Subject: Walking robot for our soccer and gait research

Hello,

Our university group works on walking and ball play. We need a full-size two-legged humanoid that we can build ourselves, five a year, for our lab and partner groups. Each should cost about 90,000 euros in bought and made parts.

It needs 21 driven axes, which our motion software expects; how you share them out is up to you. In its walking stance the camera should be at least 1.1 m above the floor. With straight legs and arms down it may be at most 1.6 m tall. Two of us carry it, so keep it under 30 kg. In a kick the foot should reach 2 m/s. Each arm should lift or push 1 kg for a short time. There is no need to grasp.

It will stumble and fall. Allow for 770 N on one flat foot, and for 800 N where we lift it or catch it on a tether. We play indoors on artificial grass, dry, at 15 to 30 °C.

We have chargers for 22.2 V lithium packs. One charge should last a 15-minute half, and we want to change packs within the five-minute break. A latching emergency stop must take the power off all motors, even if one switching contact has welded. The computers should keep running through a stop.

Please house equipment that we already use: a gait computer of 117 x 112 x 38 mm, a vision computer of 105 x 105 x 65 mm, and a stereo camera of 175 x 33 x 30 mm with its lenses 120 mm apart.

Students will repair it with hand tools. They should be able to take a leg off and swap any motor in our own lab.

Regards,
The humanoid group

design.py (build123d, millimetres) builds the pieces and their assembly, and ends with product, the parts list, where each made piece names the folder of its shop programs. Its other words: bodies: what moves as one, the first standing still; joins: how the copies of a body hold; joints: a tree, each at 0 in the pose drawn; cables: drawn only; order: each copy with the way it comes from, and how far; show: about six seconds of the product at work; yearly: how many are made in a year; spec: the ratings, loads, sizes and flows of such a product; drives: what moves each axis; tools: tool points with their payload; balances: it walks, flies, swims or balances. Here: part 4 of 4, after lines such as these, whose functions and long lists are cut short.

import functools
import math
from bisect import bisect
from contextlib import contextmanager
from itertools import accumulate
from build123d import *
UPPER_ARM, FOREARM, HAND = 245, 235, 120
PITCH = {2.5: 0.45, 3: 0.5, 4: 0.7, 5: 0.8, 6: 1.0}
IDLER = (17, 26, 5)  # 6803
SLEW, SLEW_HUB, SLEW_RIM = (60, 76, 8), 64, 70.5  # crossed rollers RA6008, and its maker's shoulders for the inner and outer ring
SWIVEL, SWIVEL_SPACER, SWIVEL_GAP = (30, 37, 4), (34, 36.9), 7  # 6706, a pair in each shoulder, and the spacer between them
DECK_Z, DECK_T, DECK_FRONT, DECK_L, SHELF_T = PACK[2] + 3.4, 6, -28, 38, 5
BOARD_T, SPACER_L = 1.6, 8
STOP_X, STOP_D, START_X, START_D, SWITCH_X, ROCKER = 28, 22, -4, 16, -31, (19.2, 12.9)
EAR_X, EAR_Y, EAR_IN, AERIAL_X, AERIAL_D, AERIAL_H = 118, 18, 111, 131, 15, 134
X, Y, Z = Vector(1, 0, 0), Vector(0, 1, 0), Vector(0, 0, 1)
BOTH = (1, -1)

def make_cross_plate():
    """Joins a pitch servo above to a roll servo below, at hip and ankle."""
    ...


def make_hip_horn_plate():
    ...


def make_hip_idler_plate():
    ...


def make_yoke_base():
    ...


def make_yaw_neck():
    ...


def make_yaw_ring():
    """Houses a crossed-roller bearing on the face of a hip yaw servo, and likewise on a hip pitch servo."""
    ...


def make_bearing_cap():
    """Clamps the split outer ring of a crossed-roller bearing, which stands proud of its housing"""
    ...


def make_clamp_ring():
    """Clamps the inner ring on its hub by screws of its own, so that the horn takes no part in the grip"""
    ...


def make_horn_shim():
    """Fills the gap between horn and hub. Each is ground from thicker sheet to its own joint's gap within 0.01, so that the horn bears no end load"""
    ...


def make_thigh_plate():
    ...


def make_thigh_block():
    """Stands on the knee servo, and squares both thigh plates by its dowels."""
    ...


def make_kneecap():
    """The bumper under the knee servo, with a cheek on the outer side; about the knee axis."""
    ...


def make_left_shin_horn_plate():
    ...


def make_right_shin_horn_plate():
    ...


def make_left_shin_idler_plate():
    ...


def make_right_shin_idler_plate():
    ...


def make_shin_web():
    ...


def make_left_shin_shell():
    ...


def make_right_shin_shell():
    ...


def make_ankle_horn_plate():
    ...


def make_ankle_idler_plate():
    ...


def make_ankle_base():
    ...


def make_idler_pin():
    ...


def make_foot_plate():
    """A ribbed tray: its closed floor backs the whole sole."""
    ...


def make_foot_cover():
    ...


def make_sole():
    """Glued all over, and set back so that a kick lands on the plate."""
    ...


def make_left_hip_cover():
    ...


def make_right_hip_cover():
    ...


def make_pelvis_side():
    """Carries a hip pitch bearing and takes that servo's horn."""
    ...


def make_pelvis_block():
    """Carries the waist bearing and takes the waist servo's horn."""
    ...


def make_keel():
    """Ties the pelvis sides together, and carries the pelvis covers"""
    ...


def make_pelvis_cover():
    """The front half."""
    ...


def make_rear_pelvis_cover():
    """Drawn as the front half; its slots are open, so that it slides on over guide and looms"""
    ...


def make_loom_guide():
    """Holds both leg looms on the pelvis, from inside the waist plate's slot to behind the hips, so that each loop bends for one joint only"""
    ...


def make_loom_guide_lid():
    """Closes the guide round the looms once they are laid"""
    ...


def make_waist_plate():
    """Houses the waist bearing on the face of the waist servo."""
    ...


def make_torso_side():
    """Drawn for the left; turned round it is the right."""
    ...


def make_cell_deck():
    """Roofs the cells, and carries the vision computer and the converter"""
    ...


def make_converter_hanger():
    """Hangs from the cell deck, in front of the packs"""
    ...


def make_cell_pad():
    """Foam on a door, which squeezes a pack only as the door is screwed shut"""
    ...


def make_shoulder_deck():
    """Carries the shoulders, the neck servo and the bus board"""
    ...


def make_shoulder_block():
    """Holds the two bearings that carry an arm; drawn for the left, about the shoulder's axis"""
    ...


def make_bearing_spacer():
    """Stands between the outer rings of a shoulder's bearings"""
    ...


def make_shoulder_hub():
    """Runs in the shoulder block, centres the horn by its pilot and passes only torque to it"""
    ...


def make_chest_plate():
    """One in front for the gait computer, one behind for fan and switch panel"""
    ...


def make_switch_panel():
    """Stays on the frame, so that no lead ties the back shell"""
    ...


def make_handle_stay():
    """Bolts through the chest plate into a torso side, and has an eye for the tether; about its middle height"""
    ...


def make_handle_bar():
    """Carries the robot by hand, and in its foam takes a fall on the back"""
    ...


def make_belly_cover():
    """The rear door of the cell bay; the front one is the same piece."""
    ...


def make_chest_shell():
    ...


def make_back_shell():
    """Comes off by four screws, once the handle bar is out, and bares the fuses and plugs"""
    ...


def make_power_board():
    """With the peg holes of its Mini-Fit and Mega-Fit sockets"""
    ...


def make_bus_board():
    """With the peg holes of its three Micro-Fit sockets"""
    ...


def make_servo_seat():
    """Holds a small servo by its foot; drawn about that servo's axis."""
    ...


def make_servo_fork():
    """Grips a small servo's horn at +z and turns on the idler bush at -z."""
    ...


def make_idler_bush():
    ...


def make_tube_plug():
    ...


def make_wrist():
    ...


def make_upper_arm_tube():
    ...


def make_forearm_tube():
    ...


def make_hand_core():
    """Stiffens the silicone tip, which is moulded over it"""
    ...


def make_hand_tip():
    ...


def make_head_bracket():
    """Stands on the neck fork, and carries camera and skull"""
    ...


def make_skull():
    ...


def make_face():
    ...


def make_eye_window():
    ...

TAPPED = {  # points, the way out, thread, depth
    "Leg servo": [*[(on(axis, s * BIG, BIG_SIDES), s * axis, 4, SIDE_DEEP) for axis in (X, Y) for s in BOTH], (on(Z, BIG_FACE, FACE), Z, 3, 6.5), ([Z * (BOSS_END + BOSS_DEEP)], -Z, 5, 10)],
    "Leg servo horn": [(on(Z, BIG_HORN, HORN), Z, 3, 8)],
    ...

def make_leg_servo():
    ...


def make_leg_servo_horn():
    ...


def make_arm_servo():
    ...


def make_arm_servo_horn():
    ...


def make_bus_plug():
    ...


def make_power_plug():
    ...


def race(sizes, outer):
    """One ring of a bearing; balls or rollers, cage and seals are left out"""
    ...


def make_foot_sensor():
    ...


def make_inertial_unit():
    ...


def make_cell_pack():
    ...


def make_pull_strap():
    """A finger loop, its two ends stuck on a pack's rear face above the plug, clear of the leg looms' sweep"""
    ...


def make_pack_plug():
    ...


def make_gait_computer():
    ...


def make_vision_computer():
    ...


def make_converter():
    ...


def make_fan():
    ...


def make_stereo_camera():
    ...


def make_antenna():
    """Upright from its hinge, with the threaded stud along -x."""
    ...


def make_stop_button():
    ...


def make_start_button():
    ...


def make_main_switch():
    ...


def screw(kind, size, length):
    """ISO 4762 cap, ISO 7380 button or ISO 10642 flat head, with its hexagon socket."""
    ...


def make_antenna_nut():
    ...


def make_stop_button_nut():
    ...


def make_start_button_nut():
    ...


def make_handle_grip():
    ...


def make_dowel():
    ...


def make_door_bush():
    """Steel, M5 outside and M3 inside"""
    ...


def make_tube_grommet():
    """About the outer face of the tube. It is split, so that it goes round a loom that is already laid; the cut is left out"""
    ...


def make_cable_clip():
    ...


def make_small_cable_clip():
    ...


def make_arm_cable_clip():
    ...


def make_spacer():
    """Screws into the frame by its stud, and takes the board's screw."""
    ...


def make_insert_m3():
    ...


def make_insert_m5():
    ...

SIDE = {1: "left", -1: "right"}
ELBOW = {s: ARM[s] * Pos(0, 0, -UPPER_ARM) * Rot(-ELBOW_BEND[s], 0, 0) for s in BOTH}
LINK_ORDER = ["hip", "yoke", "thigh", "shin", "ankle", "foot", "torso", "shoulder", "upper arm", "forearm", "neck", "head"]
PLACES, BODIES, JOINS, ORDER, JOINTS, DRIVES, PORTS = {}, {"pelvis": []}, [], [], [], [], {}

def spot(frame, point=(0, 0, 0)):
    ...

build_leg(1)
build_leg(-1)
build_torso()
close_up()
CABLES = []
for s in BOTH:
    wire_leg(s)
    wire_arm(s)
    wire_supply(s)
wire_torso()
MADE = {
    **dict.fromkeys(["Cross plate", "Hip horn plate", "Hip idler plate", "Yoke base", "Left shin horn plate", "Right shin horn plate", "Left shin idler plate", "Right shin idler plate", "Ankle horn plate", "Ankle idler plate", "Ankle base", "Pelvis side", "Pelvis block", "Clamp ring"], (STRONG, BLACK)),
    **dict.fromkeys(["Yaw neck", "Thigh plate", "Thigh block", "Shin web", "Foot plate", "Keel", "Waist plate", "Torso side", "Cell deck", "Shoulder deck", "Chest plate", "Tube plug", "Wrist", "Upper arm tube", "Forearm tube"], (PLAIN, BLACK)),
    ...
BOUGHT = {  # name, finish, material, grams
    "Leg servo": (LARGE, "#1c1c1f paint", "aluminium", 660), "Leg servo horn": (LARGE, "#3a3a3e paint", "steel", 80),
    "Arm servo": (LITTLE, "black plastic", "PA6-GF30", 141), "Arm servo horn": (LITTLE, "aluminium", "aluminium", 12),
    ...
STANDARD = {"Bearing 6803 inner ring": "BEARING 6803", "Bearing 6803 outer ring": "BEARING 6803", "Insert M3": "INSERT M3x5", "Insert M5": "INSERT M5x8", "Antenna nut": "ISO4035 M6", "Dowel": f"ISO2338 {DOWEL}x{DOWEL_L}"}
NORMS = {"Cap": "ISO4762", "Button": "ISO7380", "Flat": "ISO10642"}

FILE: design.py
PIECES = {
    **{name: {"folder": name.lower().replace(" ", "_"), "material": material, "finish": finish} for name, (material, finish) in MADE.items()},
    **{name: dict(zip(("bought", "finish", "material", "grams"), row)) for name, row in BOUGHT.items()},
    **{name: {"bought": norm} for name, norm in STANDARD.items()},
    **{name: {"bought": f"{NORMS[name.split()[0]]} {name.split()[2]}", "finish": "zinc steel"} for name in PLACES if " screw M" in name},
}
for unit, rows in TAPPED.items():
    PIECES[unit]["threads"] = [{"male": False, "d": size, "pitch": PITCH[size], "from": list(p), "to": list(p - out * depth)} for points, out, size, depth in rows for p in points]


def thread(male, size, pitch, start, end, axis=Z):
    return {"male": male, "d": size, "pitch": pitch, "from": list(axis * start), "to": list(axis * end)}


PIECES["Antenna"]["threads"] = [thread(True, 6, PITCH[6], EAR_X - AERIAL_X, EAR_X - AERIAL_X - 12, X)]
PIECES["Spacer"]["threads"] = [thread(True, 3, PITCH[3], 0, -SHELF_T), thread(False, 3, PITCH[3], SPACER_L, SPACER_L - 6)]
PIECES["Door bush"]["threads"] = [thread(True, 5, PITCH[5], 6, 0), thread(False, 3, PITCH[3], 6, 0)]
for button, size, nut in (("Stop button", STOP_D, 5), ("Start button", START_D, 4)):
    PIECES[button]["threads"], PIECES[button + " nut"]["threads"] = [thread(True, size, 1, 0, -12)], [thread(False, size, 1, 0, nut)]


def stance(side, hip=0, knee=0, ankle=0, lean=0):
    """One leg's joints; lean shifts the body over the foot."""
    return {f"{side} hip pitch": hip, f"{side} knee": knee, f"{side} ankle pitch": ankle, f"{side} hip roll": lean, f"{side} ankle roll": -lean}


SHOW = [
    {"move": {"neck pan": 50, "neck tilt": 30, "waist": 15}, "seconds": 0.8},
    {"move": {"neck pan": -15, "neck tilt": 35, "waist": 0, **stance("left", lean=-8), **stance("right", lean=8), "left shoulder roll": 25, "right shoulder roll": 25}, "seconds": 0.8},
    {"move": {**stance("right", -10, 60, 10, 8), "right hip yaw": -6, "left shoulder pitch": -30, "right shoulder pitch": 35, "left elbow": 40, "right elbow": 40, "waist": -15}, "seconds": 0.8},
    {"move": {**stance("right", 35, -35, -35, 8), "right hip yaw": 0, "left shoulder pitch": 50, "right shoulder pitch": -35, "waist": 20, "neck tilt": 10}, "seconds": 0.6},
    {"move": {**stance("right", lean=-8), **stance("left", 25, 45, 20, 8), "left hip yaw": -12, "left shoulder pitch": -25, "right shoulder pitch": 30, "waist": -10, "neck pan": 10}, "seconds": 1},
    {"move": {**stance("left"), **stance("right"), "left hip yaw": 0, "waist": 0, "neck pan": 0, "neck tilt": -15, "left shoulder pitch": 150, "right shoulder pitch": 150, "left elbow": 20, "right elbow": 10}, "seconds": 1.2},
    {"move": {"neck tilt": 0, **{f"{side} {joint}": 0 for side in SIDE.values() for joint in ("shoulder pitch", "shoulder roll", "elbow")}}, "seconds": 1},
]


def copies(name, piece):
    return [place * piece for place in PLACES[name]]


if __name__ == "__main__":
    assembly = Compound(children=[
        *copies("Cross plate", make_cross_plate()),  # Cross plate
        *copies("Leg servo", make_leg_servo()),  # Leg servo
        *copies("Leg servo horn", make_leg_servo_horn()),  # Leg servo horn
        *copies("Left hip cover", make_left_hip_cover()),  # Left hip cover
        *copies("Yaw ring", make_yaw_ring()),  # Yaw ring
        *copies("Horn shim", make_horn_shim()),  # Horn shim
        *copies("Bearing RA6008 inner ring", race(SLEW, False)),  # Bearing RA6008 inner ring
        *copies("Bearing RA6008 outer ring", race(SLEW, True)),  # Bearing RA6008 outer ring
        *copies("Bearing cap", make_bearing_cap()),  # Bearing cap
        *copies("Clamp ring", make_clamp_ring()),  # Clamp ring
        *copies("Power plug", make_power_plug()),  # Power plug
        *copies("Bus plug", make_bus_plug()),  # Bus plug
        *copies("Cable clip", make_cable_clip()),  # Cable clip
        *copies("Small cable clip", make_small_cable_clip()),  # Small cable clip
        *copies("Arm cable clip", make_arm_cable_clip()),  # Arm cable clip
        *copies("Foot plate", make_foot_plate()),  # Foot plate
        *copies("Foot cover", make_foot_cover()),  # Foot cover
        *copies("Foot sensor", make_foot_sensor()),  # Foot sensor
        *copies("Sole", make_sole()),  # Sole
        *copies("Ankle base", make_ankle_base()),  # Ankle base
        *copies("Dowel", make_dowel()),  # Dowel
        *copies("Ankle horn plate", make_ankle_horn_plate()),  # Ankle horn plate
        *copies("Thigh block", make_thigh_block()),  # Thigh block
        *copies("Yaw neck", make_yaw_neck()),  # Yaw neck
        *copies("Yoke base", make_yoke_base()),  # Yoke base
        *copies("Thigh plate", make_thigh_plate()),  # Thigh plate
        *copies("Kneecap", make_kneecap()),  # Kneecap
        *copies("Hip horn plate", make_hip_horn_plate()),  # Hip horn plate
        *copies("Hip idler plate", make_hip_idler_plate()),  # Hip idler plate
        *copies("Bearing 6803 inner ring", race(IDLER, False)),  # Bearing 6803 inner ring
        *copies("Bearing 6803 outer ring", race(IDLER, True)),  # Bearing 6803 outer ring
        *copies("Idler pin", make_idler_pin()),  # Idler pin
        *copies("Pelvis side", make_pelvis_side()),  # Pelvis side
        *copies("Left shin horn plate", make_left_shin_horn_plate()),  # Left shin horn plate
        *copies("Shin web", make_shin_web()),  # Shin web
        *copies("Left shin idler plate", make_left_shin_idler_plate()),  # Left shin idler plate
        *copies("Ankle idler plate", make_ankle_idler_plate()),  # Ankle idler plate
        *copies("Left shin shell", make_left_shin_shell()),  # Left shin shell
        *copies("Right shin shell", make_right_shin_shell()),  # Right shin shell
        *copies("Right hip cover", make_right_hip_cover()),  # Right hip cover
        *copies("Right shin horn plate", make_right_shin_horn_plate()),  # Right shin horn plate
        *copies("Right shin idler plate", make_right_shin_idler_plate()),  # Right shin idler plate
        *copies("Cell deck", make_cell_deck()),  # Cell deck
        *copies("Vision computer", make_vision_computer()),  # Vision computer
        *copies("Converter hanger", make_converter_hanger()),  # Converter hanger
        *copies("Converter", make_converter()),  # Converter
        *copies("Shoulder block", make_shoulder_block()),  # Shoulder block
        *copies("Bearing 6706 inner ring", race(SWIVEL, False)),  # Bearing 6706 inner ring
        *copies("Bearing 6706 outer ring", race(SWIVEL, True)),  # Bearing 6706 outer ring
        *copies("Bearing spacer", make_bearing_spacer()),  # Bearing spacer
        *copies("Shoulder deck", make_shoulder_deck()),  # Shoulder deck
        *copies("Arm servo", make_arm_servo()),  # Arm servo
        *copies("Arm servo horn", make_arm_servo_horn()),  # Arm servo horn
        *copies("Shoulder hub", make_shoulder_hub()),  # Shoulder hub
        *copies("Servo seat", make_servo_seat()),  # Servo seat
        *copies("Chest plate", make_chest_plate()),  # Chest plate
        *copies("Gait computer", make_gait_computer()),  # Gait computer
        *copies("Fan", make_fan()),  # Fan
        *copies("Switch panel", make_switch_panel()),  # Switch panel
        *copies("Stop button", make_stop_button()),  # Stop button
        *copies("Stop button nut", make_stop_button_nut()),  # Stop button nut
        *copies("Start button", make_start_button()),  # Start button
        *copies("Start button nut", make_start_button_nut()),  # Start button nut
        *copies("Main switch", make_main_switch()),  # Main switch
        *copies("Waist plate", make_waist_plate()),  # Waist plate
        *copies("Inertial unit", make_inertial_unit()),  # Inertial unit
        *copies("Torso side", make_torso_side()),  # Torso side
        *copies("Door bush", make_door_bush()),  # Door bush
        *copies("Pelvis block", make_pelvis_block()),  # Pelvis block
        *copies("Spacer", make_spacer()),  # Spacer
        *copies("Power board", make_power_board()),  # Power board
        *copies("Bus board", make_bus_board()),  # Bus board
        *copies("Keel", make_keel()),  # Keel
        *copies("Pelvis cover", make_pelvis_cover()),  # Pelvis cover
        *copies("Rear pelvis cover", make_rear_pelvis_cover()),  # Rear pelvis cover
        *copies("Loom guide", make_loom_guide()),  # Loom guide
        *copies("Loom guide lid", make_loom_guide_lid()),  # Loom guide lid
        *copies("Hand core", make_hand_core()),  # Hand core
        *copies("Insert M5", make_insert_m5()),  # Insert M5
        *copies("Hand tip", make_hand_tip()),  # Hand tip
        *copies("Wrist", make_wrist()),  # Wrist
        *copies("Servo fork", make_servo_fork()),  # Servo fork
        *copies("Tube plug", make_tube_plug()),  # Tube plug
        *copies("Forearm tube", make_forearm_tube()),  # Forearm tube
        *copies("Upper arm tube", make_upper_arm_tube()),  # Upper arm tube
        *copies("Tube grommet", make_tube_grommet()),  # Tube grommet
        *copies("Idler bush", make_idler_bush()),  # Idler bush
        *copies("Skull", make_skull()),  # Skull
        *copies("Insert M3", make_insert_m3()),  # Insert M3
        *copies("Antenna nut", make_antenna_nut()),  # Antenna nut
        *copies("Antenna", make_antenna()),  # Antenna
        *copies("Face", make_face()),  # Face
        *copies("Eye window", make_eye_window()),  # Eye window
        *copies("Head bracket", make_head_bracket()),  # Head bracket
        *copies("Stereo camera", make_stereo_camera()),  # Stereo camera
        *copies("Handle stay", make_handle_stay()),  # Handle stay
        *copies("Belly cover", make_belly_cover()),  # Belly cover
        *copies("Cell pad", make_cell_pad()),  # Cell pad
        *copies("Chest shell", make_chest_shell()),  # Chest shell
        *copies("Back shell", make_back_shell()),  # Back shell
        *copies("Handle bar", make_handle_bar()),  # Handle bar
        *copies("Handle grip", make_handle_grip()),  # Handle grip
        *copies("Cell pack", make_cell_pack()),  # Cell pack
        *copies("Pull strap", make_pull_strap()),  # Pull strap
        *copies("Pack plug", make_pack_plug()),  # Pack plug
        *copies("Button screw M3x6", screw("Button", 3, 6)),  # Button screw M3x6
        *copies("Button screw M4x10", screw("Button", 4, 10)),  # Button screw M4x10
        *copies("Button screw M4x20", screw("Button", 4, 20)),  # Button screw M4x20
        *copies("Button screw M4x8", screw("Button", 4, 8)),  # Button screw M4x8
        *copies("Cap screw M2.5x10", screw("Cap", 2.5, 10)),  # Cap screw M2.5x10
        *copies("Cap screw M2.5x25", screw("Cap", 2.5, 25)),  # Cap screw M2.5x25
        *copies("Cap screw M2.5x6", screw("Cap", 2.5, 6)),  # Cap screw M2.5x6
        *copies("Cap screw M2.5x8", screw("Cap", 2.5, 8)),  # Cap screw M2.5x8
        *copies("Cap screw M3x10", screw("Cap", 3, 10)),  # Cap screw M3x10
        *copies("Cap screw M3x12", screw("Cap", 3, 12)),  # Cap screw M3x12
        *copies("Cap screw M3x16", screw("Cap", 3, 16)),  # Cap screw M3x16
        *copies("Cap screw M3x8", screw("Cap", 3, 8)),  # Cap screw M3x8
        *copies("Cap screw M4x10", screw("Cap", 4, 10)),  # Cap screw M4x10
        *copies("Cap screw M4x12", screw("Cap", 4, 12)),  # Cap screw M4x12
        *copies("Cap screw M4x16", screw("Cap", 4, 16)),  # Cap screw M4x16
        *copies("Cap screw M5x12", screw("Cap", 5, 12)),  # Cap screw M5x12
        *copies("Flat screw M2.5x8", screw("Flat", 2.5, 8)),  # Flat screw M2.5x8
        *copies("Flat screw M3x10", screw("Flat", 3, 10)),  # Flat screw M3x10
        *copies("Flat screw M3x12", screw("Flat", 3, 12)),  # Flat screw M3x12
        *copies("Flat screw M3x16", screw("Flat", 3, 16)),  # Flat screw M3x16
        *copies("Flat screw M3x20", screw("Flat", 3, 20)),  # Flat screw M3x20
        *copies("Flat screw M3x8", screw("Flat", 3, 8)),  # Flat screw M3x8
        *copies("Flat screw M4x12", screw("Flat", 4, 12)),  # Flat screw M4x12
        *copies("Flat screw M5x20", screw("Flat", 5, 20)),  # Flat screw M5x20
    ])

product = {
    "name": "Full-size soccer humanoid, 21 axes",
    "yearly": 5,
    "pieces": PIECES,
    "bodies": BODIES,
    "joins": JOINS,
    "joints": sorted(JOINTS, key=lambda joint: LINK_ORDER.index(joint["moves"].removeprefix("left ").removeprefix("right "))),
    "drives": DRIVES,
    # the tips have no fingers: the payload is what an arm pushes or lifts on its tip for a short time
    "tools": [{"on": f"Hand tip-{k + 1}", "at": spot(ELBOW[s], Z * (-FOREARM - HAND / 2)), "payload_kg": 1} for k, s in enumerate(BOTH)],
    "balances": True,
    "cables": CABLES,
    "order": ORDER,
    "show": SHOW,
    "spec": {"size": [None, None, 1360], "grams": 23000, "volts": 22.2, "loads": [{"on": "Foot plate-1", "newtons": 770, "way": [0, 0, 1]}, {"on": "Handle bar-1", "newtons": 800, "way": [0, 0, 1]}, {"joint": "left knee", "newton_metres": 50}, {"joint": "left hip roll", "newton_metres": 50}, {"joint": "left shoulder roll", "newton_metres": 8.4}]},
}
